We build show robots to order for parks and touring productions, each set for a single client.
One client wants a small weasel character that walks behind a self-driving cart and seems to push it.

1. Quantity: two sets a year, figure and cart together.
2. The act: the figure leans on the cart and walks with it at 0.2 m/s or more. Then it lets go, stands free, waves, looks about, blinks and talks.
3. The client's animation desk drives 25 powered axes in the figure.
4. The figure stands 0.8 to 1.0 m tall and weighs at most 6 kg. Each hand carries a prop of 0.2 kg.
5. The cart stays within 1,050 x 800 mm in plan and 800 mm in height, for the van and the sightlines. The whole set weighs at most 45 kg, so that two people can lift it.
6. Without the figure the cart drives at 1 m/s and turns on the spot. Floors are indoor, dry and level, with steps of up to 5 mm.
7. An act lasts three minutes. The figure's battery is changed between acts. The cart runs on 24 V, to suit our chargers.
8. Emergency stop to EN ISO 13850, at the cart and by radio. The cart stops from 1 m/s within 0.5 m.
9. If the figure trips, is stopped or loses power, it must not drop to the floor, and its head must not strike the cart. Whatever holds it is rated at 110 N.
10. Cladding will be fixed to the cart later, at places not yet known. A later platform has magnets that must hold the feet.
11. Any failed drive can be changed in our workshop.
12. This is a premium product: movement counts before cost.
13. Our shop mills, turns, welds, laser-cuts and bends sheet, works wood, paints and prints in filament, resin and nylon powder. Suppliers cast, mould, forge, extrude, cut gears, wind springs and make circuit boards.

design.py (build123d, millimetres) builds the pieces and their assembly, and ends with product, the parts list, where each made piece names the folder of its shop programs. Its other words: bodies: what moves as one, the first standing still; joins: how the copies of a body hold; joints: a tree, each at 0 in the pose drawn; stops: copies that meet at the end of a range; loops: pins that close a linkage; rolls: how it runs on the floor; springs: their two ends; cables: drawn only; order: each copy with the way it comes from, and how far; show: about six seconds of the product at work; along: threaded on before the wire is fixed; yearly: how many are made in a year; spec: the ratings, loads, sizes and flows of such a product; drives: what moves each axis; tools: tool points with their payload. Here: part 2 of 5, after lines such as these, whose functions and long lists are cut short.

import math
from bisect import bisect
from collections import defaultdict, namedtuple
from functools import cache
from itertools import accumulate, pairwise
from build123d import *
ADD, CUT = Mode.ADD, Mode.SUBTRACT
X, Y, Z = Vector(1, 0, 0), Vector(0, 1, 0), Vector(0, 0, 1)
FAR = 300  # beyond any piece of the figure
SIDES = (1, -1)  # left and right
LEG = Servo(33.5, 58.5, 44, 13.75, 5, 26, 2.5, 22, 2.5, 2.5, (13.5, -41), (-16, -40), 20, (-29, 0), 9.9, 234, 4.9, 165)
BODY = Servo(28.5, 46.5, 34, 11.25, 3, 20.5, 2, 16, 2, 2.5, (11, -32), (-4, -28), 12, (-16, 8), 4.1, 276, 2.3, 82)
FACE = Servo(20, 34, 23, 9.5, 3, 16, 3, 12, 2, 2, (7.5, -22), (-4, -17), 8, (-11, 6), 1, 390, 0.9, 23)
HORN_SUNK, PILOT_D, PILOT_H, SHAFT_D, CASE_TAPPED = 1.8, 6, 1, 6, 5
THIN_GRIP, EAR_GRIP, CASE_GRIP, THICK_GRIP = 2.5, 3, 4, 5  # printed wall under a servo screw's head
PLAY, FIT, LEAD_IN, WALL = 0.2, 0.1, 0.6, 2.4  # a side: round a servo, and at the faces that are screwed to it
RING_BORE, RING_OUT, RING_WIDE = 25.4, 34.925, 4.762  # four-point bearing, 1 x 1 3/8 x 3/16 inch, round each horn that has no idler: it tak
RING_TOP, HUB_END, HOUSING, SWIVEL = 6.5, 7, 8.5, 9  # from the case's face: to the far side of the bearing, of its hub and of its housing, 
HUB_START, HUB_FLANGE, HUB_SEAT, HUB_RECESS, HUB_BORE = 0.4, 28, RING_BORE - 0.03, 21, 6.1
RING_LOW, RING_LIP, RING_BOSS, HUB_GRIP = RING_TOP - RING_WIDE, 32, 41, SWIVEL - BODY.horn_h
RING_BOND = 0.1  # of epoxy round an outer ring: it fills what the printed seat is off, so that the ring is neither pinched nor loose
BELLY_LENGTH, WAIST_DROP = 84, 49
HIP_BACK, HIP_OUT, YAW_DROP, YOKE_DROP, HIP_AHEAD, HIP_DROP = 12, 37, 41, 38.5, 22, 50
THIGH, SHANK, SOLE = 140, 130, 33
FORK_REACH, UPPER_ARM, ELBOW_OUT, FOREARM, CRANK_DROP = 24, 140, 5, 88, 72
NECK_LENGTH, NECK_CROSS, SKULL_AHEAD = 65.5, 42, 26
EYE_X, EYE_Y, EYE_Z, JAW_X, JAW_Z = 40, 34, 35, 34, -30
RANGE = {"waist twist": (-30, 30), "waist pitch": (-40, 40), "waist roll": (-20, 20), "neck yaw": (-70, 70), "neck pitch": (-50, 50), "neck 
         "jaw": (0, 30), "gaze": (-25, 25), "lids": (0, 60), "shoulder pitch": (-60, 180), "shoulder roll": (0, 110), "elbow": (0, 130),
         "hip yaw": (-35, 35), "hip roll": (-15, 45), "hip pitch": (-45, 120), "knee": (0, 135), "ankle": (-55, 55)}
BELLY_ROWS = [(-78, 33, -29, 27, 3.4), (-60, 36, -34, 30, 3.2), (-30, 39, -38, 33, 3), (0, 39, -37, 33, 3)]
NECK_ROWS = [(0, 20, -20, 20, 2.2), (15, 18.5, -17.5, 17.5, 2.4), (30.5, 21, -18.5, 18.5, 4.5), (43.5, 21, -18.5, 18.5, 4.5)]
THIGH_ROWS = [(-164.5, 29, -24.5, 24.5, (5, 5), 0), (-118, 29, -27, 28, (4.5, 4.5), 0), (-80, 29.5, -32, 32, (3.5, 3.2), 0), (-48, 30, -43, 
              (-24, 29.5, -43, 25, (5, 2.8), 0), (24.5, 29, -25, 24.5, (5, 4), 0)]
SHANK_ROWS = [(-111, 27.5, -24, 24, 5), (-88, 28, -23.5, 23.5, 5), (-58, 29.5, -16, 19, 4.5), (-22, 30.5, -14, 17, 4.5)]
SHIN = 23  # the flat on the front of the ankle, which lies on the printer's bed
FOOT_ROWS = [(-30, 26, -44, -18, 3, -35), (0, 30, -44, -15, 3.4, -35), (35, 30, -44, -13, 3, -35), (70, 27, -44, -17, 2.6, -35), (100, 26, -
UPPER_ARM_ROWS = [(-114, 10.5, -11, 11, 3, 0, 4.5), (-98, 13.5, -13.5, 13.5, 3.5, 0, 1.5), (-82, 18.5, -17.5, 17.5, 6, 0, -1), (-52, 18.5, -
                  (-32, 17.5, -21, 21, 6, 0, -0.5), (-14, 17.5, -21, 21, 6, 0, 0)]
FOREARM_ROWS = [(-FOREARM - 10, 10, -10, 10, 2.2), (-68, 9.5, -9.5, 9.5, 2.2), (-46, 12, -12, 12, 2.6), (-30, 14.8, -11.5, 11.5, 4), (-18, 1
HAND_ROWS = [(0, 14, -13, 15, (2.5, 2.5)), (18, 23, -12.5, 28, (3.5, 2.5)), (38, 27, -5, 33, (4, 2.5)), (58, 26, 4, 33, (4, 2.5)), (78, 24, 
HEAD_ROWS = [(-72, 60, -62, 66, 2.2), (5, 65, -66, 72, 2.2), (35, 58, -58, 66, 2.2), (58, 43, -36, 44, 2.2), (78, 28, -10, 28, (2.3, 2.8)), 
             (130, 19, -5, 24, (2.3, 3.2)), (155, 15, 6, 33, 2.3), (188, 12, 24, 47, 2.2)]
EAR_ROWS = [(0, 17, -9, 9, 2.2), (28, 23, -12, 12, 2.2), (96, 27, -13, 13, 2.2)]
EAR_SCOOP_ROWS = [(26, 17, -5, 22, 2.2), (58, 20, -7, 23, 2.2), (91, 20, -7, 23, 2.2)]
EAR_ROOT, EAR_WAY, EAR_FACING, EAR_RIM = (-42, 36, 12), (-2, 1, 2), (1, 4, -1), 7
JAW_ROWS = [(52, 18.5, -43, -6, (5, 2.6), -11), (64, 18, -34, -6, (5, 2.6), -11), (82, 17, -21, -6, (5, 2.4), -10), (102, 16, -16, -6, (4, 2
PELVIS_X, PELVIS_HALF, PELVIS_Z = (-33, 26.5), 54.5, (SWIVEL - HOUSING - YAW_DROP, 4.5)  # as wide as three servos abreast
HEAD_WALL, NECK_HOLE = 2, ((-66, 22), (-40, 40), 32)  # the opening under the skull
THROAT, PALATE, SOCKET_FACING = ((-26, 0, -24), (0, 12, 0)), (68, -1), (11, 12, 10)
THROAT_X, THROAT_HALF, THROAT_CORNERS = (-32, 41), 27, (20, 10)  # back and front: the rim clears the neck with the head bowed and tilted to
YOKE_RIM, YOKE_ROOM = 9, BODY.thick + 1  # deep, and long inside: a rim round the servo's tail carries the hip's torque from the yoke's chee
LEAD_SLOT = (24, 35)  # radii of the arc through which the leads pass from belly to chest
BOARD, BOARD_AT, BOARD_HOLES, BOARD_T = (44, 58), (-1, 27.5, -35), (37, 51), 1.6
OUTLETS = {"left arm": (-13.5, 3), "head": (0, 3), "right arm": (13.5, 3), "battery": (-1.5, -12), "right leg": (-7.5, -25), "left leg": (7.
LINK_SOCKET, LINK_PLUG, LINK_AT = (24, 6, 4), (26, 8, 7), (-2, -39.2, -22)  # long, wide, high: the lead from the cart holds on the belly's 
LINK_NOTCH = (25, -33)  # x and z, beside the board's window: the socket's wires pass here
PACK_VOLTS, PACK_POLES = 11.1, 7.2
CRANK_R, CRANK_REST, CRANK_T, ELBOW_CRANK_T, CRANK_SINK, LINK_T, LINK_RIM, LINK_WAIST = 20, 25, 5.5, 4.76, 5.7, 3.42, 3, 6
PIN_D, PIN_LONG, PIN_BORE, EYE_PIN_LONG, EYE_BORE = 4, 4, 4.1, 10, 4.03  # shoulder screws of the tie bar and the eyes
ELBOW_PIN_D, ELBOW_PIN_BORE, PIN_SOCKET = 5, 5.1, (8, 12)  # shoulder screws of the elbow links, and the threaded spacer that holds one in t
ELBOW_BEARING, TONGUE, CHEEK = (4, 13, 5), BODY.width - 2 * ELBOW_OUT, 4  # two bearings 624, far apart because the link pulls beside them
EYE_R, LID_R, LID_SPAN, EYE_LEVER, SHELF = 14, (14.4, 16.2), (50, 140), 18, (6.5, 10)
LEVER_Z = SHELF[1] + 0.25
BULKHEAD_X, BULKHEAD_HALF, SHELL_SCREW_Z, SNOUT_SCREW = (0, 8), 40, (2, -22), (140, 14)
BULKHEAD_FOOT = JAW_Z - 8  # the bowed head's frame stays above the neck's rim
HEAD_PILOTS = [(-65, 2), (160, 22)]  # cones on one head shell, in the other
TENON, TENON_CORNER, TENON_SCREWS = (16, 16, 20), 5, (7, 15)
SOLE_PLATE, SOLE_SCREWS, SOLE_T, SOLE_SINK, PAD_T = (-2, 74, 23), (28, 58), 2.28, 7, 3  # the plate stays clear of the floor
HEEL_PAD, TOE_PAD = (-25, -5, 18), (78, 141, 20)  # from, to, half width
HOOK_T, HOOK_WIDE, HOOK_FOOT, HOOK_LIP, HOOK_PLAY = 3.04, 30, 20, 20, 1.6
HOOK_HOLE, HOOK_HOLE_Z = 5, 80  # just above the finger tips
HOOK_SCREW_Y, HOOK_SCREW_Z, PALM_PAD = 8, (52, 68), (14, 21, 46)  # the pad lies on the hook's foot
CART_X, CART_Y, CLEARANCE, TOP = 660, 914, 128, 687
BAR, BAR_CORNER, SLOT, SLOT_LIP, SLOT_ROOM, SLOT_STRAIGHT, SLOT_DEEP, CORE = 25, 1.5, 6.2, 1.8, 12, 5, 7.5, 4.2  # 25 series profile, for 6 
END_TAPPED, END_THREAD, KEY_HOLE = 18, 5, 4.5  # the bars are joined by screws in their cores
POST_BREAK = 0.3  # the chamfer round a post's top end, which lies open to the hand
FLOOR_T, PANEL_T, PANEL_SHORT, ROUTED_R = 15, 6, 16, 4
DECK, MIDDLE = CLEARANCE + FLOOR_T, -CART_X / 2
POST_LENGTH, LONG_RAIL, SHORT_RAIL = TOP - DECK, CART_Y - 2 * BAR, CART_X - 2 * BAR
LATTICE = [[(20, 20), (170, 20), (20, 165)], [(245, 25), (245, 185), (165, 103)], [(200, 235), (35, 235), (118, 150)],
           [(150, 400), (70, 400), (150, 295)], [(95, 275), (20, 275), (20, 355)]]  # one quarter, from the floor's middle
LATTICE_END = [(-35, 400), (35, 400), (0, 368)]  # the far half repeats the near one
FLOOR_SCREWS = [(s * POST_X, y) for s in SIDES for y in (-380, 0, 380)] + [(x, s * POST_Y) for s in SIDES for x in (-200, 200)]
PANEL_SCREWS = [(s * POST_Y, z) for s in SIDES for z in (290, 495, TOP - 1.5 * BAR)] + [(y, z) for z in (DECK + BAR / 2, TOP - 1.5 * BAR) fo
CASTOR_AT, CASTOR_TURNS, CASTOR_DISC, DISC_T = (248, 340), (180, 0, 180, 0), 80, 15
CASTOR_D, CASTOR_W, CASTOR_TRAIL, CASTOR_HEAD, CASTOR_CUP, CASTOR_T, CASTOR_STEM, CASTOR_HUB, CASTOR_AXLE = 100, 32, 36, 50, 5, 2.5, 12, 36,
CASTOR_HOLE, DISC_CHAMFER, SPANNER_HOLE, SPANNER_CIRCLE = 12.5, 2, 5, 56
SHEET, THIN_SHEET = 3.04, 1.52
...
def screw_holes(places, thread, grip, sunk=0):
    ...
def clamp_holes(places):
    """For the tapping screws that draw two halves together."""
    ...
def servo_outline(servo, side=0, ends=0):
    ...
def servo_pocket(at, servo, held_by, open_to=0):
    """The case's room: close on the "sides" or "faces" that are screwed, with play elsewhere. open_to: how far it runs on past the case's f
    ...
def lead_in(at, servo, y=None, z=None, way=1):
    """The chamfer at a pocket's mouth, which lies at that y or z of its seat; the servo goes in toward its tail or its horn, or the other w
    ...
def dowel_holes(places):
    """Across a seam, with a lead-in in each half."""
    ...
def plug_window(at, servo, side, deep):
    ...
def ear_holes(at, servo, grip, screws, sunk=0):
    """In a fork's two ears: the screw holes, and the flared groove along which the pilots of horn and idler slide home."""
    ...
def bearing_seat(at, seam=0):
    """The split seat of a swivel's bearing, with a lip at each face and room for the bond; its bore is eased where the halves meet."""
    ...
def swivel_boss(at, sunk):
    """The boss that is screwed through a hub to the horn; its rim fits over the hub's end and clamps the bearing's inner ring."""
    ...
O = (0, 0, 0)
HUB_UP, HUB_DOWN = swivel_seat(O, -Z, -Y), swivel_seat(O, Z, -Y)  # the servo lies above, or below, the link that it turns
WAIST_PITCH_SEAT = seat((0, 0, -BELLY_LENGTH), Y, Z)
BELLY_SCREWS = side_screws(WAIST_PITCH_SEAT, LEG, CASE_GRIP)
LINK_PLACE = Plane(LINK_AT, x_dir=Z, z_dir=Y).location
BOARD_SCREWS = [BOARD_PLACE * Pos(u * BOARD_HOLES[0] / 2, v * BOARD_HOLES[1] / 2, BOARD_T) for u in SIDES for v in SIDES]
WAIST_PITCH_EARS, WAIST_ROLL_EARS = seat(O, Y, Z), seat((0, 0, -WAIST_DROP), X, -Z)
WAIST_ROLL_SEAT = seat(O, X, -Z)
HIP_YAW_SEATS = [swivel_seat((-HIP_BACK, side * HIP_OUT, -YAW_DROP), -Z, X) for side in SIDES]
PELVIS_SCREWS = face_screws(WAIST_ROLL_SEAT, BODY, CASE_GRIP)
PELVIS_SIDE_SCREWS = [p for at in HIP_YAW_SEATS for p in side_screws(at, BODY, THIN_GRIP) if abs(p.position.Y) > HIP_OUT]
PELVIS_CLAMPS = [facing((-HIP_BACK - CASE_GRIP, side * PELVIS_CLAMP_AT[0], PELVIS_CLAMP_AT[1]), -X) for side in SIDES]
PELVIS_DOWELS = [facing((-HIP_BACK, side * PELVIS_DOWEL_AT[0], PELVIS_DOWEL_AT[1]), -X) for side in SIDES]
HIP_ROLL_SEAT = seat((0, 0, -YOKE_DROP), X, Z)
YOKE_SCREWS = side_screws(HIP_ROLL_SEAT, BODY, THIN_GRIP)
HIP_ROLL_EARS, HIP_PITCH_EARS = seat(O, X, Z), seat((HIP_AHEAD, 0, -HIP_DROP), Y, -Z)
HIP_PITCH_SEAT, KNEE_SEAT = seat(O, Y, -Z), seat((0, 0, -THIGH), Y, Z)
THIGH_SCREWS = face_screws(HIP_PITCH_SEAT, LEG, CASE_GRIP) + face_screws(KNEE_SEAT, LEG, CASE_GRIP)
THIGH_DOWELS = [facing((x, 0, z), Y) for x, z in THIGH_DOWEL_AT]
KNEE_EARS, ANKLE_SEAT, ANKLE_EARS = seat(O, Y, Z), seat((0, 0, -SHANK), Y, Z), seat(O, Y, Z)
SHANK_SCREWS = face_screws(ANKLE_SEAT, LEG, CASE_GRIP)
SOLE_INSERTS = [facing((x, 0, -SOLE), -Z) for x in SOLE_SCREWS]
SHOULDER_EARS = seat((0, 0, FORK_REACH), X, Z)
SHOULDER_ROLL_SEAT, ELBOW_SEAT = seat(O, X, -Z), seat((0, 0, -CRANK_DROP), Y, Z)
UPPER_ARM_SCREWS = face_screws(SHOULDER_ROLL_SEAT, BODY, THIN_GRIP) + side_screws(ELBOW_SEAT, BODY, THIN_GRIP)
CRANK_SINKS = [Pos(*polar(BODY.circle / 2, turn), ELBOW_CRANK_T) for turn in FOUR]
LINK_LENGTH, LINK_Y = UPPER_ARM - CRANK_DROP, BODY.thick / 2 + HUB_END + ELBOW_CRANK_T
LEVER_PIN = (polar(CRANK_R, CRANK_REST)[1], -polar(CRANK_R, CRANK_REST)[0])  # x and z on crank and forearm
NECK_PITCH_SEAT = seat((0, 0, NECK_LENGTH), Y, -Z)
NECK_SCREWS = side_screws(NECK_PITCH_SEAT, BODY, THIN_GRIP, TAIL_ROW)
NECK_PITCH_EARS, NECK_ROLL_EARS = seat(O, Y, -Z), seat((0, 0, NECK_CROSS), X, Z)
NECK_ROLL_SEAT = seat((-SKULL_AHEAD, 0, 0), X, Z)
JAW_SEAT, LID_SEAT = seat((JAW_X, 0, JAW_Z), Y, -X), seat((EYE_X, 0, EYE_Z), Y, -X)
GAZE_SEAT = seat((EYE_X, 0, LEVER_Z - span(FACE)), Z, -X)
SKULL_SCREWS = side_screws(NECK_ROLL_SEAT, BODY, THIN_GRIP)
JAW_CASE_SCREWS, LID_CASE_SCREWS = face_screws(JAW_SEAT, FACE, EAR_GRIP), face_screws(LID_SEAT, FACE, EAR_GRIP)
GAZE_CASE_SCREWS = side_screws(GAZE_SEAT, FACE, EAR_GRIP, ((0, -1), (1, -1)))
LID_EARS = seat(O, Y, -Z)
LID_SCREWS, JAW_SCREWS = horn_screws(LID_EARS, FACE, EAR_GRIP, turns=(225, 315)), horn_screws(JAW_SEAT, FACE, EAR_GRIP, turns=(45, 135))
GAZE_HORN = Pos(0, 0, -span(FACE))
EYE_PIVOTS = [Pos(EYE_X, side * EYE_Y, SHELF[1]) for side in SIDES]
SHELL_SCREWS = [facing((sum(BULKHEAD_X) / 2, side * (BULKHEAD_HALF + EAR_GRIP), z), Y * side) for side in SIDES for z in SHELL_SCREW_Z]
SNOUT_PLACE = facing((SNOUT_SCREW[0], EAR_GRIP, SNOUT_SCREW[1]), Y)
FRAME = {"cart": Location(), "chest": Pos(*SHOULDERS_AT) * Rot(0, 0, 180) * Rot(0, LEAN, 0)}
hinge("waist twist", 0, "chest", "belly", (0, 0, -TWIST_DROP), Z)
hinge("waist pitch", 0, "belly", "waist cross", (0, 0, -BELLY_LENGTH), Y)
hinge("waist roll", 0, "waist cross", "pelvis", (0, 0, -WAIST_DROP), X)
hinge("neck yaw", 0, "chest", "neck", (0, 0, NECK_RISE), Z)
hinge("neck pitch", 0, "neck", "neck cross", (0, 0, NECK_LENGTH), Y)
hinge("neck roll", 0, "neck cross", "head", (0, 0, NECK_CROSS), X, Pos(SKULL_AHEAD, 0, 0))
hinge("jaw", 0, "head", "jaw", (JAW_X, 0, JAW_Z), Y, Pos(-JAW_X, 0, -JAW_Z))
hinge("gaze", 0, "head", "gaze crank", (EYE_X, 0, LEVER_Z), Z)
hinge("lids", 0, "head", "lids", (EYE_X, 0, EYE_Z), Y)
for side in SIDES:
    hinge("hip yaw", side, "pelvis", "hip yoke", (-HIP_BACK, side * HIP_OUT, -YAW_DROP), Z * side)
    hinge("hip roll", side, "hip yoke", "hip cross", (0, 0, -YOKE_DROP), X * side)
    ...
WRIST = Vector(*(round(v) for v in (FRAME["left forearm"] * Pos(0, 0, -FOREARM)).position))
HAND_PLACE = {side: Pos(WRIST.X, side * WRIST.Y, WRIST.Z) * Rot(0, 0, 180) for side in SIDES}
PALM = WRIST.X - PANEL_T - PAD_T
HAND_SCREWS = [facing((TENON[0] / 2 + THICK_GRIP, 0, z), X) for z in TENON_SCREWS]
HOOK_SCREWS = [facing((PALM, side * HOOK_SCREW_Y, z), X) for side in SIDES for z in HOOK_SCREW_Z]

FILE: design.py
@cache
def make_belly():
    top, board_y, (long, wide, high) = 4, BOARD_AT[1], LINK_SOCKET
    with BuildPart() as room:
        add(skin(BELLY_ROWS, WALL))
        block(about(FAR), about(FAR), (-top, FAR), CUT)
        pegs(BELLY_SCREWS, 9, -CASE_GRIP - 1, FAR / 6, CUT)
        block(about(FAR), (LEG.thick / 2 - 2, board_y - 2), (-FAR, 0), CUT)  # the wall behind the board
        block(about(FAR), (-LEG.thick / 2 - 2.4, -LEG.thick / 2 + 2), (-FAR, -BELLY_LENGTH + tail_end(LEG) + 3), CUT)
        slab("z", stadium(long + 2 * WALL, wide + 2 * WALL), (0, high + 2), mode=CUT, at=LINK_PLACE)  # the link socket's boss
    with BuildPart() as belly:
        add(skin(BELLY_ROWS, 0, None, (3, "flat")))
        add(room.part, mode=CUT)
        slab("y", oblong(about(BOARD[0] + 2), about(BOARD[1] + 2), 3), (-2, 30), mode=CUT, at=Pos(*BOARD_AT))  # the board's window
        slab("y", hull((BOARD[0] / 2 - 3, LINK_NOTCH[1], 2.5), (*LINK_NOTCH, 2.5)), (LEG.thick / 2 - 6, FAR), mode=CUT)
        slab("z", stadium(long + 2 * FIT, wide + 2 * FIT), (-1, high), mode=CUT, at=LINK_PLACE)
        slab("z", stadium(long - 8, wide - 2), (0, high + 3), mode=CUT, at=LINK_PLACE)
        pegs(BOARD_SCREWS, 6.5, -BOARD_T - 4, -BOARD_T)
        pegs(BOARD_SCREWS, PILOT[2.2], -8, 0, CUT)
        servo_pocket(WAIST_PITCH_SEAT, LEG, "sides")
        lead_in(WAIST_PITCH_SEAT, LEG, y=-BELLY_LENGTH - BELLY_ROWS[0][0])
        slab("y", disc(0, -BELLY_LENGTH, 17.5), *both(LEG.thick / 2 - 1, FAR), mode=CUT)
        screw_holes(BELLY_SCREWS, 2.5, CASE_GRIP, FAR / 6)
        swivel_boss(HUB_UP, top + 1)
        slab("z", sector(*LEAD_SLOT, 50, 130), (-top - 3, 1), mode=CUT)
        for side in SIDES:
            plug_window(WAIST_PITCH_SEAT, LEG, side, 24)
    return belly.part


@cache
def make_waist_cross():
    wide, deep, web = span(LEG) + CASE_GRIP, span(BODY) + THICK_GRIP, (-30, -23)
    with BuildPart() as cross:
        slab("z", oblong(about(2 * deep), about(2 * wide), 4), web)
        slab("y", hull((0, 0, 15), (-17, web[0] + 3, 3), (17, web[0] + 3, 3)), *both(gap(LEG), wide))
        slab("x", hull((0, -WAIST_DROP, 12), (17, web[1] - 4, 3), (-17, web[1] - 4, 3)), *both(gap(BODY), deep))
        ear_holes(WAIST_PITCH_EARS, LEG, CASE_GRIP, horn_screws(WAIST_PITCH_EARS, LEG, CASE_GRIP))
        ear_holes(WAIST_ROLL_EARS, BODY, THICK_GRIP, horn_screws(WAIST_ROLL_EARS, BODY, THICK_GRIP))
    return cross.part


@cache
def whole_pelvis():
    (back, front), half = PELVIS_X, PELVIS_HALF
    with BuildPart() as pelvis:
        slab("z", polygon([(back, -half, 18), (front, -half, 6), (front, half, 6), (back, half, 18)]), PELVIS_Z)
        fillet(pelvis.edges().group_by(Axis.Z)[-1], 3)
        chamfer(pelvis.edges().group_by(Axis.Z)[0], 1.5)
        pegs(HIP_YAW_SEATS, RING_BOSS, BODY.thick / 2 - 2, BODY.thick / 2 + HOUSING)  # a collar round each bearing, and a lug for the screw that closes it
        pegs(PELVIS_CLAMPS, 9, -17, 3)
        servo_pocket(WAIST_ROLL_SEAT, BODY, "faces")
        for way in SIDES:
            lead_in(WAIST_ROLL_SEAT, BODY, z=-HIP_BACK, way=way)
        slab("x", hull((0, 0, 13.5), (22, 10, 2), (-22, 10, 2)), *both(BODY.thick / 2 - 1, FAR), mode=CUT)  # the waist cross swings here
        for at, side in zip(HIP_YAW_SEATS, SIDES):
            servo_pocket(at, BODY, "sides")
            bearing_seat(at, 90)
            plug_window(at, BODY, -side, 10)
        slab("y", oblong((-3, 14), (-24, 10), 2), *both(BODY.width / 2, HIP_OUT - BODY.width / 2), mode=CUT)  # lead wells
        clamp_holes(PELVIS_CLAMPS)
        dowel_holes(PELVIS_DOWELS)
        screw_holes(PELVIS_SCREWS, 2.5, CASE_GRIP, FAR / 6)
        screw_holes(PELVIS_SIDE_SCREWS, 2.5, THIN_GRIP, 6)
    return pelvis.part


@cache
def make_pelvis_shell(front):
    with BuildPart() as shell:
        add(whole_pelvis())
        split(bisect_by=Plane.YZ.offset(-HIP_BACK), keep=Keep.TOP if front else Keep.BOTTOM)
    return shell.part


@cache
def make_hip_yoke():
    wide, top = BODY.width / 2 + THIN_GRIP, YOKE_DROP - tail_end(BODY) - PLAY
    with BuildPart() as yoke:
        slab("z", oblong(about(YOKE_ROOM + 2 * WALL), about(2 * wide), 2), (-YOKE_RIM, 0))
        block(about(YOKE_ROOM), about(BODY.width + 2 * FIT), (-YOKE_RIM, -top), CUT)
        slab("y", polygon([(-YOKE_ROOM / 2, -YOKE_RIM), (-15, -24), (-9, -YOKE_DROP - 1), (9, -YOKE_DROP - 1), (15, -24), (YOKE_ROOM / 2, -YOKE_RIM)]), *both(BODY.width / 2 + FIT, wide))
        lead_in(HIP_ROLL_SEAT, BODY, y=1)
        swivel_boss(HUB_UP, top + 1)
        screw_holes(YOKE_SCREWS, 2.5, THIN_GRIP)
        for side in SIDES:
            plug_window(HIP_ROLL_SEAT, BODY, side, 4)
    return yoke.part


@cache
def make_hip_cross():
    wide, deep, web = span(LEG) + CASE_GRIP, span(BODY) + THICK_GRIP, (-24, -18.5)
    with BuildPart() as cross:
        slab("z", oblong(about(2 * deep), about(2 * wide), 3), web)
        slab("x", hull((0, 0, 12), (-14, web[0] + 3, 2), (14, web[0] + 3, 2)), *both(gap(BODY), deep))
        slab("y", hull((HIP_AHEAD, -HIP_DROP, 15), (18, web[1] - 3, 3), (-12, web[1] - 3, 3)), *both(gap(LEG), wide))
        ear_holes(HIP_ROLL_EARS, BODY, THICK_GRIP, horn_screws(HIP_ROLL_EARS, BODY, THICK_GRIP))
        ear_holes(HIP_PITCH_EARS, LEG, CASE_GRIP, horn_screws(HIP_PITCH_EARS, LEG, CASE_GRIP))
    return cross.part


@cache
def make_thigh_shell(side):
    ends, seats, cheek = (THIGH_ROWS[-1][0], "barrel"), (HIP_PITCH_SEAT, KNEE_SEAT), span(LEG) - 0.5
    fold, screws = polar(80, 270 - RANGE["knee"][1]), [p for p in THIGH_SCREWS if p.position.Y > 0]

    def swings(radius, inner):
        """The flats on which the hip cross and the shank swing."""
        slab("y", hull((0, 0, radius), (50, -4, radius), (0, 40, radius), (-70, 8, radius)), (inner, FAR), mode=CUT)
        slab("y", hull((0, 0, radius), (*fold, radius), (-60, -40, radius), (2, -40, radius)), (inner, FAR), mode=CUT, at=Pos(0, 0, -THIGH))

    with BuildPart() as room:
        add(skin(THIGH_ROWS[1:-1], WALL))
        swings(18 + WALL, LEG.thick / 2)
        for at in seats:  # a cradle for each servo's tail
            slab("z", oblong(about(LEG.width + 4), (-tail_end(LEG) - 2.4, LEG.face_hole[1] + 6)), *both(14, FAR), mode=CUT, at=at)
    with BuildPart() as shell:
        add(skin(THIGH_ROWS, 0, ends, ends))
        add(room.part, mode=CUT)
        split(bisect_by=Plane.XZ, keep=Keep.BOTTOM)
        for at in seats:
            servo_pocket(at, LEG, "faces")
            lead_in(at, LEG, z=0)
        dowel_holes(THIGH_DOWELS)
        pegs(seats, LEG.horn_d + 1.5, 0, FAR, CUT)
        swings(18, cheek)
        pegs(screws, 7, FIT - CASE_GRIP, 0)  # a full seat for each screw's head
        block((LEG.width / 2 + WALL, FAR), about(FAR), (-20, -6), CUT)
        plug_window(HIP_PITCH_SEAT, LEG, -1, 16)
        plug_window(KNEE_SEAT, LEG, 1, 16)
        screw_holes(screws, 2.5, CASE_GRIP, 10)
    return shell.part if side > 0 else shell.part.mirror(Plane.XZ)


@cache
def make_shank():
    inner, bulkhead = gap(LEG), -SHANK + tail_end(LEG) + 3
    with BuildPart() as shank:
        add(skin(SHANK_ROWS, 0, (2.5, "flat"), (4, "flat")))
        split(bisect_by=Plane.YZ.offset(SHIN), keep=Keep.BOTTOM)
        slab("y", hull((0, 0, 15), (0, -46, 11)), *both(inner, span(LEG) + CASE_GRIP))
        slab("y", hull((0, 0, 26.5), (-60, 0, 1), (-60, -95, 1), (-34, -95, 1)), about(2 * inner), mode=CUT)  # the folded thigh's room
        slab("y", polygon([(-40, -20), (12, -20), (14, bulkhead, 5), (-40, bulkhead)]), about(LEG.thick + 2 * FIT), mode=CUT)
        servo_pocket(ANKLE_SEAT, LEG, "faces")
        lead_in(ANKLE_SEAT, LEG, y=-SHANK - SHANK_ROWS[0][0])
        plug_window(ANKLE_SEAT, LEG, -1, 12)
        screw_holes(SHANK_SCREWS, 2.5, CASE_GRIP, 6)
        ear_holes(KNEE_EARS, LEG, CASE_GRIP, horn_screws(KNEE_EARS, LEG, CASE_GRIP))
    return shank.part


@cache
def make_foot():
    inner = gap(LEG)
    with BuildPart() as foot:
        add(skin(FOOT_ROWS, 0, (14, "dome"), (22, "dome"), Plane.XY))
        slab("y", hull((0, 0, 15), (-12, 1 - SOLE, 2), (26, 1 - SOLE, 2)), *both(inner, span(LEG) + CASE_GRIP))
        split(bisect_by=Plane.XY.offset(-SOLE))
        slab("y", disc(0, 0, 23), about(2 * inner), mode=CUT)
        ear_holes(ANKLE_EARS, LEG, CASE_GRIP, horn_screws(ANKLE_EARS, LEG, CASE_GRIP))
        pegs(SOLE_INSERTS, 4, -7, 0, CUT)
    return foot.part


@cache
def make_sole_plate():
    start, end, half = SOLE_PLATE
    with BuildPart() as plate:
        slab("z", oblong((start, end), about(2 * half), 5), (0, SOLE_T))
        with Locations(*[facing((x, 0, 0), -Z) for x in SOLE_SCREWS]):
            CounterSinkHole(CLEAR[3] / 2, SOLE_SINK / 2, counter_sink_angle=90)
    return plate.part


@cache
def make_foot_pad(toe):
    start, end, half = TOE_PAD if toe else HEEL_PAD
    first, last = (3, half - 2) if toe else (half - 4, 3)
    with BuildPart() as pad:
        slab("z", polygon([(start, -half, first), (end, -half, last), (end, half, last), (start, half, first)]), (0, PAD_T))
    return pad.part


@cache
def make_shoulder_fork():
    deep, web = span(BODY) + THICK_GRIP, 5
    with BuildPart() as fork:
        slab("z", oblong(about(2 * deep), about(HUB_FLANGE + 1), 2), (0, web))
        slab("x", hull((0, FORK_REACH, 12), (-9.5, 3, 2), (9.5, 3, 2)), *both(gap(BODY), deep))
        swivel_boss(HUB_DOWN, web + 1)
        ear_holes(SHOULDER_EARS, BODY, THICK_GRIP, horn_screws(SHOULDER_EARS, BODY, THICK_GRIP))
    return fork.part


@cache
def make_upper_arm():
    _, ring, wide = ELBOW_BEARING
    face, boss, seat_r = BODY.thick / 2, RING_BOSS / 2, RING_OUT / 2 + RING_BOND
    elbow = facing((0, ELBOW_OUT, -UPPER_ARM), Y)
    with BuildPart() as arm:
        add(skin(UPPER_ARM_ROWS, 0, (3, "flat")))
        split(bisect_by=Plane.XZ.offset(-BODY.width / 2))  # the open side, flush with the roll servo
        slab("y", hull((0, -UPPER_ARM, 9.5), (0, 34 - UPPER_ARM, 9)), (ELBOW_OUT - TONGUE / 2, ELBOW_OUT + TONGUE / 2))
        block(about(BODY.thick + 2 * FIT), (-BODY.width / 2 - PLAY, FAR), (-tail_end(BODY) - PLAY, 0), CUT)
        lead_in(SHOULDER_ROLL_SEAT, BODY, y=UPPER_ARM_ROWS[-1][0])
        block(about(BODY.width + 2 * FIT), (0, FAR), (-CRANK_DROP + BODY.nose, -tail_end(BODY) + 1), CUT)
        turned([(0, 4), (16, 4), (boss, 14), (boss, face + RING_TOP - 1), (boss - 1, face + RING_TOP), (0, face + RING_TOP)], at=ELBOW_SEAT)  # the housing of the crank's bearing
        servo_pocket(ELBOW_SEAT, BODY, "sides")
        turned([(0, face), (RING_LIP / 2, face), (RING_LIP / 2, face + RING_LOW), (seat_r, face + RING_LOW), (seat_r, face + RING_TOP - 0.4), (seat_r + 0.4, face + RING_TOP), (0, face + RING_TOP)], CUT, ELBOW_SEAT)
        mouth = -face - PLAY - FIT - LEAD_IN  # the elbow servo goes in from the arm's inner side
        lead_in(ELBOW_SEAT, BODY, z=mouth)
        slab("z", servo_outline(BODY, FIT + LEAD_IN, FIT + LEAD_IN), (-FAR, mouth), mode=CUT, at=ELBOW_SEAT)
        screw_holes(UPPER_ARM_SCREWS, 2.5, THIN_GRIP, 6)
        for side in SIDES:
            plug_window(ELBOW_SEAT, BODY, side, 8)
            plug_window(SHOULDER_ROLL_SEAT * Rot(0, 90 - 90 * side, 0), BODY, -side, 8)
        bed = ring / 2 + RING_BOND
        half = [(0, TONGUE / 2), (bed + 0.35, TONGUE / 2), (bed, TONGUE / 2 - 0.35), (bed, TONGUE / 2 - wide), (ring / 2 - 0.8, TONGUE / 2 - wide)]
        turned(half + [(r, -z) for r, z in half[::-1]], CUT, elbow)  # a bearing from each side, against a web; the elbow bolt keeps the two in line while their bond sets
    return arm.part


@cache
def make_elbow_crank():
    """Lies on a hub; its pin is on -X."""
    with BuildPart() as crank:
        slab("z", hull((0, 0, 12.5), (-CRANK_R, 0, 6)), (0, ELBOW_CRANK_T))
        with Locations(*CRANK_SINKS):
            CounterSinkHole(CLEAR[2] / 2, CRANK_SINK / 2, counter_sink_angle=90)
        pegs([Pos(-CRANK_R, 0, 0)], 4, 0, ELBOW_CRANK_T, CUT)  # tapped M4
    return crank.part


@cache
def make_gaze_crank():
    """Lies on a horn, with an insert for its pin on -X."""
    with BuildPart() as crank:
        slab("z", hull((0, 0, FACE.horn_d / 2 + 1), (-EYE_LEVER, 0, 4.5)), (0, CRANK_T))
        pegs([Location()], PILOT_D + PLAY, 0, PILOT_H + PLAY, CUT)
        screw_holes(horn_screws(GAZE_HORN, FACE, EAR_GRIP, (1,)), 2, EAR_GRIP, CRANK_T)
        pegs([Pos(-EYE_LEVER, 0, 0)], 4, 0, CRANK_T, CUT)
    return crank.part


def link_bar(pins, pin, bore):
    """A waisted bar with an eye at each pin along X."""
    with BuildSketch() as outline:
        with Locations(((pins[0] + pins[-1]) / 2, 0)):
            Rectangle(pins[-1] - pins[0], LINK_WAIST)
        with Locations(*[(x, 0) for x in pins]):
            Circle(pin / 2 + LINK_RIM)
        fillet([v for v in outline.vertices() if abs(abs(v.Y) - LINK_WAIST / 2) < 1e-6], 8)
        with Locations(*[(x, 0) for x in pins]):
            Circle(bore / 2, mode=CUT)
    return outline.sketch


@cache
def make_elbow_link():
    with BuildPart() as link:
        extrude(link_bar((0, LINK_LENGTH), ELBOW_PIN_D, ELBOW_PIN_BORE), amount=LINK_T)
    return link.part


@cache
def make_tie_bar():
    with BuildPart() as bar:
        extrude(link_bar((-EYE_Y, 0, EYE_Y), PIN_D, PIN_BORE), amount=LINK_T)
    return bar.part


@cache
def make_forearm(side):
    clevis, lever_top = TONGUE / 2 + 0.5, LINK_Y - ELBOW_OUT
    hand, pin = FRAME["left forearm"].inverse() * HAND_PLACE[1], facing((LEVER_PIN[0], lever_top, LEVER_PIN[1]), Y)
    with BuildPart() as arm:
        add(skin(FOREARM_ROWS, 0, (10, "dome"), (3, "flat")))
        slab("y", hull((0, 0, 9.5), (0, -30, 6)), *both(clevis, clevis + CHEEK))
        slab("y", hull((0, 0, 9), (*LEVER_PIN, 7.2)), (clevis, lever_top - 2))
        pegs([pin], 13, -3, -PLAY)
        slab("y", hull((0, 0, 11), (*polar(60, 90 - RANGE["elbow"][1]), 11), (0, 40, 11)), about(2 * clevis), mode=CUT)  # the clevis, open to the full bend
        block(about(40), about(2 * clevis), (-20, 0), CUT)
        slab("y", disc(0, 0, 3.2), *both(TONGUE / 2, clevis))  # these bear on the inner rings
        slab("y", disc(0, 0, 2.1), about(40), mode=CUT)
        slab("y", disc(0, 0, 4.2), (clevis + CHEEK, lever_top), mode=CUT)  # for the bolt's head
        pegs([pin], PIN_SOCKET[0] + FIT, -PIN_SOCKET[1], 0, CUT)
        block(about(60), about(60), (0, 30), CUT, hand)  # the hand's seat and tenon
        tenon = oblong(about(TENON[0]), about(TENON[1]), TENON_CORNER)
        slab("z", tenon, (-2, TENON[2] - 1), at=hand)
        extrude(tenon.moved(hand * Pos(0, 0, TENON[2] - 1)), amount=1, taper=45)
        pegs([hand * p for p in HAND_SCREWS], PILOT[2.9], -22, 0, CUT)
    return arm.part if side > 0 else arm.part.mirror(Plane.XZ)


@cache
def make_hand(side):
    with BuildPart() as hand:
        add(skin(HAND_ROWS, 0, None, (14, "dome")))
        add(skin([(0, 8, -8, 8, 2), (20, 8, -8, 8, 2), (44, 7, -7, 7, 2)], 0, None, (8, "dome"), Plane((10, -14, 24), x_dir=(-0.3, -0.6, 1), z_dir=(1, 0, 0.3))))  # thumb
        block((PALM, FAR), about(FAR), about(FAR), CUT)
        block((PALM - HOOK_T, FAR), about(HOOK_WIDE + 2 * PLAY), (HOOK_FOOT - PLAY, FAR), CUT)
        slab("z", oblong(about(TENON[0] + PLAY), about(TENON[1] + PLAY), TENON_CORNER), (0, TENON[2] + 1), mode=CUT)
        pegs(HAND_SCREWS, CLEAR[2.9], -THICK_GRIP - 1, 0, CUT)
        pegs(HAND_SCREWS, COUNTERBORE[2.9], 0, 20, CUT)
        pegs(HOOK_SCREWS, PILOT[2.9], -14.5, 0, CUT)
    return hand.part if side > 0 else hand.part.mirror(Plane.XZ)


@cache
def make_hook():
    top, lip = TOP - WRIST.Z + HOOK_T, WRIST.X + BAR + HOOK_PLAY + HOOK_T
    with BuildPart() as hook:
        slab("y", bent([(lip, top - HOOK_LIP), (lip, top), (PALM - HOOK_T, top), (PALM - HOOK_T, HOOK_FOOT)], HOOK_T), about(HOOK_WIDE))
        pegs(HOOK_SCREWS, CLEAR[2.9], -HOOK_T, 1, CUT)
        pegs([facing((PALM, 0, HOOK_HOLE_Z), X)], HOOK_HOLE, -HOOK_T, 1, CUT)
    return hook.part


@cache
def make_palm_pad():
    half, low, high = PALM_PAD
    with BuildPart() as pad:
        slab("z", oblong(about(2 * half), (low, high), 4), (0, PAD_T))
    return pad.part


@cache
def make_neck():
    floor = 3
    with BuildPart() as neck:
        add(skin(NECK_ROWS))
        servo_pocket(NECK_PITCH_SEAT, BODY, "sides")
        lead_in(NECK_PITCH_SEAT, BODY, y=NECK_ROWS[-1][0] - NECK_LENGTH)
        pegs([Location()], 27, floor, NECK_LENGTH, CUT)
        swivel_boss(HUB_DOWN, floor + 1)
        screw_holes(NECK_SCREWS, 2.5, THIN_GRIP, 6)
    return neck.part


@cache
def make_neck_cross():
    wide, web = span(BODY) + EAR_GRIP, (18.5, NECK_CROSS - 18.5)
    with BuildPart() as cross:
        slab("z", oblong(about(2 * wide), about(2 * wide), 5), web)
        slab("y", hull((0, 0, 11.5), (12, web[0] + 2.5, 2), (-12, web[0] + 2.5, 2)), *both(gap(BODY), wide))
        slab("x", hull((0, NECK_CROSS, 11.5), (-12, web[1] - 2.5, 2), (12, web[1] - 2.5, 2)), *both(gap(BODY), wide))
        for ears in (NECK_PITCH_EARS, NECK_ROLL_EARS):
            ear_holes(ears, BODY, EAR_GRIP, horn_screws(ears, BODY, EAR_GRIP))
    return cross.part

@cache
def make_skull_frame():
    wide, roof, cheek = BODY.width / 2 + THIN_GRIP, tail_end(BODY) + PLAY, (FACE.thick / 2 + FIT, FACE.thick / 2 + EAR_GRIP)
    lid_tail, jaw_tail, half = EYE_X - tail_end(FACE) - PLAY, JAW_X - tail_end(FACE) - PLAY, BULKHEAD_HALF
    with BuildPart() as frame:
        slab("y", oblong((-SKULL_AHEAD - 14, -SKULL_AHEAD + 15), (-1, roof + 1)), *both(BODY.width / 2 + FIT, wide))
        lead_in(NECK_ROLL_SEAT, BODY, y=1)
        block((-SKULL_AHEAD - 14, lid_tail), about(2 * wide), (roof, roof + 3))
        slab("x", polygon([(-half, -28), (-cheek[1], BULKHEAD_FOOT), (cheek[1], BULKHEAD_FOOT), (half, -28), (half, SHELF[1]), (wide, roof + 3), (-wide, roof + 3), (-half, SHELF[1])]), BULKHEAD_X)
        slab("z", polygon([(1, -half), (EYE_X + 6, -half, 6), (EYE_X + 6, half, 6), (1, half)]), SHELF)
        slab("y", polygon([(BULKHEAD_X[0], EYE_Z - 11), (lid_tail + 7, EYE_Z - 11), (lid_tail + 7, EYE_Z + 11), (lid_tail - 3, EYE_Z + 11), (BULKHEAD_X[0], roof + 3)]), *both(*cheek))
        slab("y", oblong((BULKHEAD_X[1], jaw_tail + 7), (JAW_Z - 11, JAW_Z + 11)), *both(*cheek))
        slab("y", oblong((BULKHEAD_X[0], EYE_X + 1), (SHELF[0] - 19, SHELF[1])), *both(FACE.width / 2 + FIT, FACE.width / 2 + EAR_GRIP))
        servo_pocket(GAZE_SEAT, FACE, "sides")
        pegs([GAZE_SEAT], FACE.horn_d + 1.5, 0, 20, CUT)
        pegs(EYE_PIVOTS, 10, LEVER_Z - SHELF[1] - EYE_PIN_LONG + PLAY, 0)  # a long reamed bearing keeps each eye upright
        pegs(EYE_PIVOTS, EYE_BORE, -EYE_PIN_LONG, 0, CUT)
        slab("x", oblong((18, 30), (-20, 2), 3), BULKHEAD_X, mode=CUT)  # lead ways
        slab("x", oblong((-30, -18), (-20, 2), 3), BULKHEAD_X, mode=CUT)
        slab("x", oblong((-10, 10), (14, 28), 3), BULKHEAD_X, mode=CUT)
        screw_holes(SKULL_SCREWS, 2.5, THIN_GRIP)
        screw_holes(JAW_CASE_SCREWS + LID_CASE_SCREWS + GAZE_CASE_SCREWS, 2, EAR_GRIP)
        for side in SIDES:
            plug_window(NECK_ROLL_SEAT, BODY, side, 4)
            plug_window(GAZE_SEAT, FACE, side, 4)
        pegs(SHELL_SCREWS, PILOT[2.9], -12, 0, CUT)
    return frame.part


@cache
def make_eye():
    centre = EYE_Z - LEVER_Z
    with BuildPart() as eye:
        with Locations((0, 0, centre)):
            Sphere(EYE_R, rotation=(0, 0, 180))
        pegs([Location()], 8, 0, centre)
        slab("z", hull((0, 0, 5), (-EYE_LEVER, 0, 4.5)), (0, CRANK_T))
        with Locations((EYE_R + 18.6, 0, centre)):  # the iris is a shallow dish
            Sphere(20, mode=CUT)
        pegs([Location()], 4, 0, EYE_PIN_TAIL + 2, CUT)
        pegs([Pos(-EYE_LEVER, 0, 0)], 4, 0, CRANK_T, CUT)
    return eye.part


@cache
def make_lids():
    (inner, outer), (start, end), ear = LID_R, LID_SPAN, gap(FACE)
    outside = span(FACE) + EAR_GRIP
    with BuildPart() as lids:
        slab("y", sector(12.6, 14.4, start + 2, start + 45), about(2 * ear))  # the bridge over the servo
        slab("y", disc(0, 0, 8.5), *both(ear, outside))
        slab("y", sector(8, 14.4, start + 2, start + 45), *both(ear, outside))
        slab("y", sector(3.5, 7, start + 2, end - 2), *both(outside, EYE_Y - inner + 0.2))
        for side in SIDES:
            revolve(sector(inner, outer, -80, 80).moved(Pos(0, side * EYE_Y, 0) * Rot(0, -start, 0)), Axis(O, -Y), end - start)
        ear_holes(LID_EARS, FACE, EAR_GRIP, LID_SCREWS)
    return lids.part


@cache
def make_jaw():
    with BuildPart() as jaw:
        add(skin(JAW_ROWS, 0, None, (14, "dome"), Plane.XY))
        slab("y", hull((JAW_X, JAW_Z, 8.5), (58, -22, 3), (58, -13, 3)), *both(gap(FACE), span(FACE) + EAR_GRIP))
        ear_holes(JAW_SEAT, FACE, EAR_GRIP, JAW_SCREWS)
    return jaw.part


@cache
def left_head_half():
    ear = Plane(EAR_ROOT, x_dir=EAR_WAY, z_dir=EAR_FACING)
    screws = [p for p in SHELL_SCREWS if p.position.Y > 0]
    throat = [(THROAT_X[end], -side * THROAT_HALF, THROAT_CORNERS[end]) for side in SIDES for end in (0, 1)[::side]]
    with BuildPart() as room:
        add(skin(HEAD_ROWS[:-2], HEAD_WALL, (52, "dome"), (14, "dome"), Plane.XY))
        pegs(screws, 10, -EAR_GRIP, FAR, CUT)
        slab("y", disc(*HEAD_PILOTS[0], 6), about(10), mode=CUT)
        block((PALATE[0], FAR), about(FAR), (-FAR, PALATE[1]), CUT)
        block((SNOUT_SCREW[0] - 20, FAR), about(FAR), about(FAR), CUT)
    with BuildPart() as flap:
        add(skin(EAR_ROWS, 0, None, (32, "dome"), ear))
        split(bisect_by=ear.offset(EAR_RIM), keep=Keep.BOTTOM)
    with BuildPart() as shell:
        add(skin(HEAD_ROWS, 0, (52, "dome"), (10, "dome"), Plane.XY))
        add(flap.part)
        add(skin(EAR_SCOOP_ROWS, 0, (20, "dome"), (24, "dome"), ear), mode=CUT)
        add(room.part, mode=CUT)
        split(bisect_by=Plane.XZ, keep=Keep.BOTTOM)
        with Locations((EYE_X, EYE_Y, EYE_Z)):
            Sphere(LID_R[1] + 0.8, rotation=(0, 0, 225), mode=CUT)
        turned([(0, 0), (19, 9), (0, 22)], CUT, facing((EYE_X, EYE_Y, EYE_Z), Vector(SOCKET_FACING)))  # the bevel round the eye
        slab("z", oblong(*NECK_HOLE), (-FAR, -25), mode=CUT)
        extrude(polygon(throat).moved(Location(*THROAT)), amount=-40, dir=Plane(Location(*THROAT)).z_dir, taper=-43, mode=CUT)  # squares the rim of the opening to the wall
        slab("z", oblong((40, 110), about(40), 6), (-FAR, JAW_ROWS[0][3] + 0.6), mode=CUT)  # the mouth
        screw_holes(screws, 2.9, EAR_GRIP, FAR / 6)
    return shell.part


@cache
def make_head_shell(side):
    with BuildPart() as shell:
        add(left_head_half())
        if side > 0:
            screw_holes([SNOUT_PLACE], 2.9, EAR_GRIP, 30)
        else:
            mirror(about=Plane.XZ, mode=Mode.REPLACE)
            pegs([SNOUT_PLACE], PILOT[2.9], -12, 0, CUT)
        for x, z in HEAD_PILOTS:
            r, high = (3, 2) if side > 0 else (3 + PLAY, 2 + PLAY)
            turned([(0, 0), (r, 0), (1, high), (0, high)], ADD if side > 0 else CUT, facing((x, 0, z), -Y))
    return shell.part


def bare_board(size, holes, hole_d):
    slab("z", oblong(about(size[0]), about(size[1]), 2), (0, BOARD_T))
    pegs([Pos(u * holes[0] / 2, v * holes[1] / 2, 0) for u in SIDES for v in SIDES], hole_d, 0, BOARD_T, CUT)


@cache
def make_figure_board():
    with BuildPart() as board:
        bare_board(BOARD, BOARD_HOLES, 2.7)
        pegs([Pos(*OUTLETS["battery"]) * Pos(side * PACK_POLES / 2, 0) for side in SIDES], 2.7, 0, BOARD_T, CUT)  # the pack's leads are soldered in
    return board.part


# ======== The cart's pieces ========

KEY_HEIGHTS = [z - POST_LENGTH / 2 for z in (BAR / 2, POST_LENGTH - 1.5 * BAR, POST_LENGTH - BAR / 2)]
UNITS = [Rot(0, 0, 180) * Pos(0, side * ARM_Y, 0) for side in SIDES]  # the drive units, from the floor's middle; both arms trail, so the cart brakes straight
CASTORS = [(u * CASTOR_AT[0], v * CASTOR_AT[1]) for v in (-1, 1) for u in SIDES]
BOX_PLACE = Pos(*BOX_AT, DECK) * Rot(0, 0, BOX_TURN)
WINCH_FACE = LINE_Y + MOTOR_COLLAR + WHEEL_W / 2
STRAP_BOLT = BATTERY[0] / 2 + STRAP_FOOT - 10
MOTOR_SCREWS = [Pos(*polar(MOTOR_CIRCLE / 2, turn), SHEET) for turn in (45, 135, 225, 315)]
STANDOFFS = [(u * DRIVER_HOLES / 2, y) for y in DRIVER_Y for u in SIDES] + [(u * CART_BOARD_HOLES[0] / 2, CART_BOARD_Y + v * CART_BOARD_HOLES[1] / 2) for u in SIDES for v in SIDES]
LID_PLACES = [facing((u * (BOX[0] / 2 + LID_PLAY + THIN_SHEET), v * BOX_SCREWS, BOX[2] - BOX_LAP + 7), X * u) for u in SIDES for v in SIDES]
GROMMETS = [facing((u * GROMMET_X, BOX[1] / 2, GROMMET_Z), Y) for u in SIDES]
DECK_BOLTS = {  # x and y of the bolts through the floor
    "hanger": [tuple((Pos(MIDDLE, 0, 0) * unit * Pos(*bolt)).position)[:2] for unit in UNITS for bolt in HANGER_BOLTS],
    "box": [tuple((BOX_PLACE * Pos(*bolt)).position)[:2] for bolt in BOX_BOLTS],
    "winch": [(WINCH_X + x, WINCH_FACE + y) for x, y in WINCH_BOLTS],
    "strap": [(MIDDLE + side * STRAP_BOLT, STRAP_Y) for side in SIDES],
    "breaker": [(MIDDLE, BREAKER_Y + side * BREAKER_BOLTS / 2) for side in SIDES],
    "fuse": [(MIDDLE, FUSE_Y + side * FUSE_BOLTS / 2) for side in SIDES],
    "safety relay": [(SAFETY_RELAY_AT[0], SAFETY_RELAY_AT[1] + side * SAFETY_RELAY_BOLTS / 2) for side in SIDES],
    "contactor": [(CONTACTOR_AT[0], CONTACTOR_AT[1] + side * CONTACTOR_BOLTS / 2) for side in SIDES]}
GUIDE_NUT_ROOM = 16
SPANNER_HOLES = [Pos(side * SPANNER_CIRCLE / 2, 0, DISC_T) for side in SIDES]


@cache
def bar_section(cells, core=CORE):
    """25 series slotted profile with 6 mm slots: 25 x 25, or 25 x 50 with two cells."""
    face, mouth, room = BAR / 2, SLOT / 2, SLOT_ROOM / 2
    half = [(face + 1, mouth), (face - SLOT_LIP, mouth), (face - SLOT_LIP, room), (face - SLOT_STRAIGHT, room), (face - SLOT_DEEP, room - SLOT_DEEP + SLOT_STRAIGHT)]
    slot = polygon(half + [(u, -v) for u, v in half[::-1]], 0.4)
    middles = [(k - (cells - 1) / 2) * BAR for k in range(cells)]
    with BuildSketch() as section:
        RectangleRounded(BAR, cells * BAR, BAR_CORNER)
        for y, turn in [(y, turn) for y in middles for turn in (0, 180)] + [(middles[-1], 90), (middles[0], 270)]:
            add(slot.moved(Pos(0, y) * Rot(0, 0, turn)), mode=CUT)
        with Locations(*[(0, y) for y in middles]):
            Circle(core / 2, mode=CUT)
        if cells == 2:
            quarter = [(10.5, 4.5), (6.5, 4.5), (3.5, 7.5)]
            upper = quarter + [(-u, v) for u, v in quarter[::-1]]
            add(polygon(upper + [(-u, -v) for u, v in upper], 0.5), mode=CUT)
    return section.sketch


def core_ends(cells, length):
    return [facing((0, (k - (cells - 1) / 2) * BAR, end * length / 2), Z * end) for end in SIDES for k in range(cells)]


@cache
def make_rail(cells, length):
    with BuildPart() as rail:
        extrude(bar_section(cells), amount=length / 2, both=True)
        pegs(core_ends(cells, length), END_THREAD, -END_TAPPED, 0, CUT)
        if (cells, length) == (2, LONG_RAIL):  # the key reaches the cross bar's screw through here
            pegs([facing((0, BAR / 2, 0), X)], KEY_HOLE, -BAR, BAR, CUT)
    return rail.part


@cache
def make_post():
    with BuildPart() as post:
        extrude(bar_section(1), amount=POST_LENGTH / 2, both=True)
        chamfer(post.faces().sort_by(Axis.Z)[-1].outer_wire().edges(), POST_BREAK)
        for way in (X, Y):  # the key reaches the rails' screws through these
            pegs([facing((0, 0, z), way) for z in KEY_HEIGHTS], KEY_HOLE, -BAR, BAR, CUT)
    return post.part


def lattice_windows():
    return [[(u * a, v * b) for a, b in window] for window in LATTICE for u in SIDES for v in SIDES] + [[(a, v * b) for a, b in LATTICE_END] for v in SIDES]


def floor_holes():
    """Diameter: places from the floor's middle."""
    return {CLEAR[5]: FLOOR_SCREWS + [(x - MIDDLE, y) for bolts in DECK_BOLTS.values() for x, y in bolts], CASTOR_HOLE: CASTORS,
            GUIDE_NUT_ROOM: [tuple((unit * Pos(SPRING_X, 0)).position)[:2] for unit in UNITS]}


def battery_recess():
    return oblong(about(BATTERY[0] + 1), (BATTERY_Y - BATTERY[1] / 2 - 0.5, BATTERY_Y + BATTERY[1] / 2 + 0.5), ROUTED_R + 1)


@cache
def make_floor():
    with BuildPart() as floor:
        slab("z", oblong(about(CART_X), about(CART_Y), BAR_CORNER), (0, FLOOR_T))
        with BuildSketch() as windows:
            add([polygon(window, ROUTED_R) for window in lattice_windows()])
        extrude(windows.sketch, amount=FLOOR_T, dir=Z, mode=CUT)
        slab("z", battery_recess(), (FLOOR_T - BATTERY_SUNK, FLOOR_T), mode=CUT)
        for d, places in floor_holes().items():
            pegs([Pos(*place) for place in places], d, 0, FLOOR_T, CUT)
    return floor.part


@cache
def make_panel():
    with BuildPart() as panel:
        slab("z", oblong(about(CART_Y), (0, TOP - PANEL_SHORT - CLEARANCE), 2), (0, PANEL_T))
        pegs([Pos(y, z - CLEARANCE) for y, z in PANEL_SCREWS], CLEAR[5], 0, PANEL_T, CUT)
    return panel.part


@cache
def make_brace():
    (left, top), tip, (right, _) = BRACE
    outline = polygon([(left, top), (*tip, 4), (right, top), (right, TOP - BAR - 1, 3), (left, TOP - BAR - 1, 3)])
    with BuildPart() as brace:
        slab("z", outline, (0, SHEET))
        slab("z", polygon([(left + 2 * BRACE_BAR, top - 8), (tip[0] - 6, tip[1] + 1.7 * BRACE_BAR), (right - BRACE_BAR - 4, top - 8)], 2), (0, SHEET), mode=CUT)
        pegs([Pos(x, TOP - 1.5 * BAR) for x in BRACE_SCREWS], CLEAR[5], 0, SHEET, CUT)
    return brace.part


@cache
def make_castor_disc():
    with BuildPart() as part:
        r, bore = CASTOR_DISC / 2, CASTOR_STEM / 2
        turned([(bore, 0), (r - EDGE, 0), (r, EDGE), (r, DISC_T - DISC_CHAMFER), (r - DISC_CHAMFER, DISC_T), (bore, DISC_T)])
        pegs(SPANNER_HOLES, SPANNER_HOLE, -DISC_T, 0, CUT)  # for a pin spanner
    return part.part


def motor_holes(at):
    pegs([at], MOTOR_PILOT + 0.3, -1, SHEET + 1, CUT)
    pegs([at * p for p in MOTOR_SCREWS], CLEAR[5], -SHEET - 1, 1, CUT)


MOTOR_ON_ARM = Pos(0, ARM_WIDE / 2 - SHEET, WHEEL_D / 2) * Rot(-90, 0, 0)
MOTOR_ON_WINCH = Pos(0, 0, WINCH_RISE) * Rot(90, 0, 0)
LUG, LUG_END = 18, PIVOT_Z - 10  # the lugs reach this far behind the pivot, and down to here


@cache
def make_swing_arm(side):
    half, low, (back, front) = ARM_WIDE / 2, WHEEL_D / 2 - 30, ARM_X
    with BuildPart() as arm:
        slab("x", bent([(half, low), (half, ARM_TOP), (-half, ARM_TOP), (-half, LUG_END)], SHEET), ARM_X)
        block((back, MOTOR_D / 2 + 6), (-half, 2 * SHEET - half), (0, ARM_TOP), CUT)  # the motor passes here
        slab("y", polygon([(back, low), (-24, low), (back, LUG_END)]), (0, half), mode=CUT)
        slab("y", polygon([(front, low), (front, LUG_END), (24, low)]), (0, half), mode=CUT)
        motor_holes(MOTOR_ON_ARM)
        slab("y", disc(PIVOT_X, PIVOT_Z, PIVOT_BORE / 2), about(ARM_WIDE), mode=CUT)
        slab("z", hull((SPRING_X - 1.5, 0, 4.5), (SPRING_X + 1.5, 0, 4.5)), (ARM_TOP - SHEET, ARM_TOP), mode=CUT)
    return arm.part if side > 0 else arm.part.mirror(Plane.XZ)


@cache
def make_hanger():
    half, (back, front), flat = HANGER_WIDE / 2, HANGER_X, HANGER_WIDE - 4 * SHEET
    with BuildPart() as hanger:
        slab("x", bent([(half, LUG_END), (half, CLEARANCE), (-half, CLEARANCE), (-half, LUG_END)], SHEET), (PIVOT_X - LUG, front))
        slab("y", bent([(PIVOT_X, CLEARANCE), (back, CLEARANCE), (back, CLEARANCE - HANGER_LIP)], SHEET), about(flat))  # its lip is the bump stop
        slab("y", disc(PIVOT_X, PIVOT_Z, PIVOT_BORE / 2), about(HANGER_WIDE), mode=CUT)
        pegs([Pos(*bolt, CLEARANCE) for bolt in HANGER_BOLTS], CLEAR[5], -SHEET, 0, CUT)
        pegs([Pos(SPRING_X, 0, CLEARANCE)], 6.2, -SHEET, 0, CUT)
    return hanger.part


SPRING_FITTED = CLEARANCE - SHEET - ARM_TOP


@cache
def make_spring():
    with BuildPart() as spring:
        pegs([Location()], SPRING_D, 0, SPRING_FITTED)
        pegs([Location()], SPRING_D - 2 * SPRING_WIRE, 0, SPRING_FITTED, CUT)
    return spring.part


@cache
def make_winch_bracket():
    roof, line = WINCH_RISE + DRUM_FLANGE / 2 + 4, (DRUM_D + LINE) / 2
    with BuildPart() as bracket:  # its foot lies under the drum, and its roof keeps fingers out
        slab("x", bent([(-WINCH_FOOT, 0), (0, 0), (0, roof + SHEET), (-MOTOR_COLLAR - DRUM_LONG - 5, roof + SHEET)], SHEET), (-28, 38))
        pegs([Pos(*WINCH_BOLTS[0], roof)], CLEAR[6], 0, SHEET, CUT)  # the key reaches one bolt through here, and one through the line's slot
        slab("z", hull((line, -MOTOR_COLLAR - DRUM_CHEEK - 3, 4), (line, DRUM_CHEEK + 3 - MOTOR_COLLAR - DRUM_LONG, 4)), (roof, roof + SHEET), mode=CUT)
        motor_holes(MOTOR_ON_WINCH)
        pegs([Pos(*bolt) for bolt in WINCH_BOLTS], CLEAR[5], 0, SHEET, CUT)
    return bracket.part


def keyed_bore(long):
    """For a 12 mm shaft with a 4 x 4 key, DIN 6885."""
    pegs([Location()], MOTOR_SHAFT, 0, long, CUT)
    block((0, KEYWAY_TO), about(KEY), (0, long), CUT)


DRUM_LONG = DRUM_ROOM + 2 * DRUM_CHEEK
KNOT_PLACE = Pos(-DRUM_D / 2 - KNOT_HOLE, 0, DRUM_LONG)


@cache
def make_drum():
    barrel, flange = DRUM_D / 2, DRUM_FLANGE / 2
    with BuildPart() as drum:
        turned([(0, MOTOR_SHAFT / 2 + EDGE), (MOTOR_SHAFT / 2 + EDGE, 0), (flange - EDGE, 0), (flange, EDGE), (flange, DRUM_CHEEK), (barrel, DRUM_CHEEK), (barrel, DRUM_LONG - DRUM_CHEEK), (flange, DRUM_LONG - DRUM_CHEEK),
                (flange, DRUM_LONG - EDGE), (flange - EDGE, DRUM_LONG), (0, DRUM_LONG)])
        keyed_bore(DRUM_LONG)
        pegs([KNOT_PLACE], KNOT_HOLE, -DRUM_CHEEK, 0, CUT)  # the line is knotted behind this hole
    return drum.part


@cache
def make_pulley():
    rim, root, bore, (floor, mouth) = PULLEY_D / 2, PULLEY_ROOT / 2, PULLEY_BORE / 2, PULLEY_GROOVE
    half = [(bore, PULLEY_W / 2), (rim, PULLEY_W / 2), (rim, mouth / 2), (root, floor / 2)]
    with BuildPart() as pulley:
        turned(half + [(r, -z) for r, z in half[::-1]])
    return pulley.part


PULLEY_BLOCK = Pos(0, LINE_Y, TOP)
PULLEY_PINS = [facing((x, 0, -PULLEY_DROP), Y) for x in PULLEY_X]
LINE_RADIUS = (PULLEY_ROOT + LINE) / 2 + PLAY  # of the line's middle on a pulley
LINE_LEAVES = Pos(PULLEY_X[0], 0, -PULLEY_DROP) * Rot(0, 90 + LINE_SLANT, 0) * Pos(-LINE_RADIUS, 0, 0)  # the outer pulley; Z runs along the line
LINE_EYE_PLACE = LINE_LEAVES * Pos(0, 0, NOSE)
LINE_MOUTH, FERRULE_SEAT = LINE_EYE_PLACE * Pos(0, 0, LINE_EYE_FLANGE[1]), math.sqrt(FERRULE_D ** 2 - LINE_EYE_MOUTH ** 2) / 2
TOP_SWITCH_PLACE = facing((LINE_MOUTH * Pos(0, FERRULE_D / 2 + SWITCH_GAP, FERRULE_SEAT)).position, Y)


@cache
def make_pulley_block():
    """Sits astride the rail. Its cheeks, roof and nose close round the pulleys, so that a slack line can't leave the grooves; an overwound ferrule stops on the nose."""
    (outer, inner), rim, (long, thick) = PULLEY_X, PULLEY_D / 2, BLOCK_FOOT
    roof, room = rim - PULLEY_DROP + KEEPER_GAP, rim + KEEPER_GAP
    nose, switch = (LINE_EYE_PLACE * Pos(0, 0, -4)).position, TOP_SWITCH_PLACE.position
    with BuildPart() as part:
        slab("y", hull((inner, 2 - PULLEY_DROP, rim + 2), (outer + 6, -17, 7), (nose.X, nose.Z, 8), (outer, 2 - PULLEY_DROP, rim + 2)), about(PULLEY_PIN_LONG))
        block(about(60), about(60), (0, 20), CUT, LINE_EYE_PLACE)
        slab("y", hull((nose.X - 2, nose.Z, 6), (switch.X, switch.Z, 6)), (switch.Y, switch.Y + SWITCH_LUG))
        slab("z", oblong((-BAR, 0), about(long), 5), (0, thick))
        block((-BAR - PLAY, PLAY), about(FAR), (-FAR, 0), CUT)
        block((0, PANEL_T + 1), about(FAR), (-FAR, 1 - PANEL_SHORT), CUT)
        slot = [(-FAR, -FAR), (outer + room, -FAR), (outer + room, roof, room), (inner - 4, roof), (inner - 4, FAR), (-FAR, FAR)]
        slab("y", polygon(slot), about(PULLEY_W + 2 * PLAY), mode=CUT)
        pegs([LINE_EYE_PLACE], LINE_EYE[1] + PLAY, -LINE_EYE[2] - PLAY, 0, CUT)
        pegs([LINE_EYE_PLACE], LINE_EYE[0], -NOSE + 4, 0, CUT)
        pegs(PULLEY_PINS, PULLEY_PIN + PLAY, *about(PULLEY_PIN_LONG), CUT)
        pegs([TOP_SWITCH_PLACE], TOP_SWITCH[0] + PLAY, 0, SWITCH_LUG, CUT)
        pegs([Pos(-BAR / 2, side * BLOCK_SCREW) for side in SIDES], CLEAR[5], 0, thick, CUT)
    return part.part


@cache
def make_lead_guide():
    """Sits astride the rail. The lead is laid in between two staggered fingers, which keep it in the groove."""
    (root, rim), (floor, mouth), (long, thick), (x, z) = LEAD_GUIDE_R, LEAD_GROOVE, BLOCK_FOOT, LEAD_GUIDE_AT
    with BuildPart() as guide:
        slab("y", disc(x, z, rim), about(LEAD_GUIDE_WIDE))
        slab("z", oblong((-BAR, 0), about(long), 5), (0, thick))
        turned([(rim + 1, mouth / 2), (root, floor / 2, 2), (root, -floor / 2, 2), (rim + 1, -mouth / 2)], CUT, facing((x, 0, z), Y))
        for side in SIDES:
            slab("y", sector(rim - 3, rim, 84 + 12 * side, 96 + 12 * side), sorted((side * mouth / 2, -side * 1.5)), at=Pos(x, 0, z))
        block((-BAR - PLAY, PLAY), about(FAR), (-FAR, 0), CUT)
        block(about(FAR), about(FAR), (-FAR, 1 - PANEL_SHORT), CUT)
        pegs([Pos(-BAR / 2, side * BLOCK_SCREW) for side in SIDES], CLEAR[5], 0, thick, CUT)
    return guide.part


@cache
def make_strap():
    half, high = BATTERY[0] / 2 + 1, BATTERY[2] - BATTERY_SUNK
    reach = BATTERY[0] / 2 + STRAP_FOOT
    with BuildPart() as strap:
        slab("y", bent([(-reach, 0), (-half, 0), (-half, high), (half, high), (half, 0), (reach, 0)], SHEET), about(STRAP_WIDE))
        pegs([Pos(side * STRAP_BOLT, 0) for side in SIDES], CLEAR[5], 0, SHEET, CUT)
    return strap.part


@cache
def make_stop_bracket():
    high = TOP - BAR / 2 - STOP_Z
    with BuildPart() as bracket:
        slab("x", bent([(-2 * STOP_OUT + 6, 0), (0, 0), (0, high + 9)], SHEET), STOP_PLATE)
        pegs([Pos(0, -STOP_OUT)], STOP_HOLE, 0, SHEET, CUT)  # 22 mm pilot device
        pegs([Pos(RESET_X, -STOP_OUT)], RESET_HOLE, 0, SHEET, CUT)  # 16 mm push button
        pegs([facing((x, 0, high), -Y) for x in STOP_SCREWS], CLEAR[5], 0, SHEET, CUT)
    return bracket.part
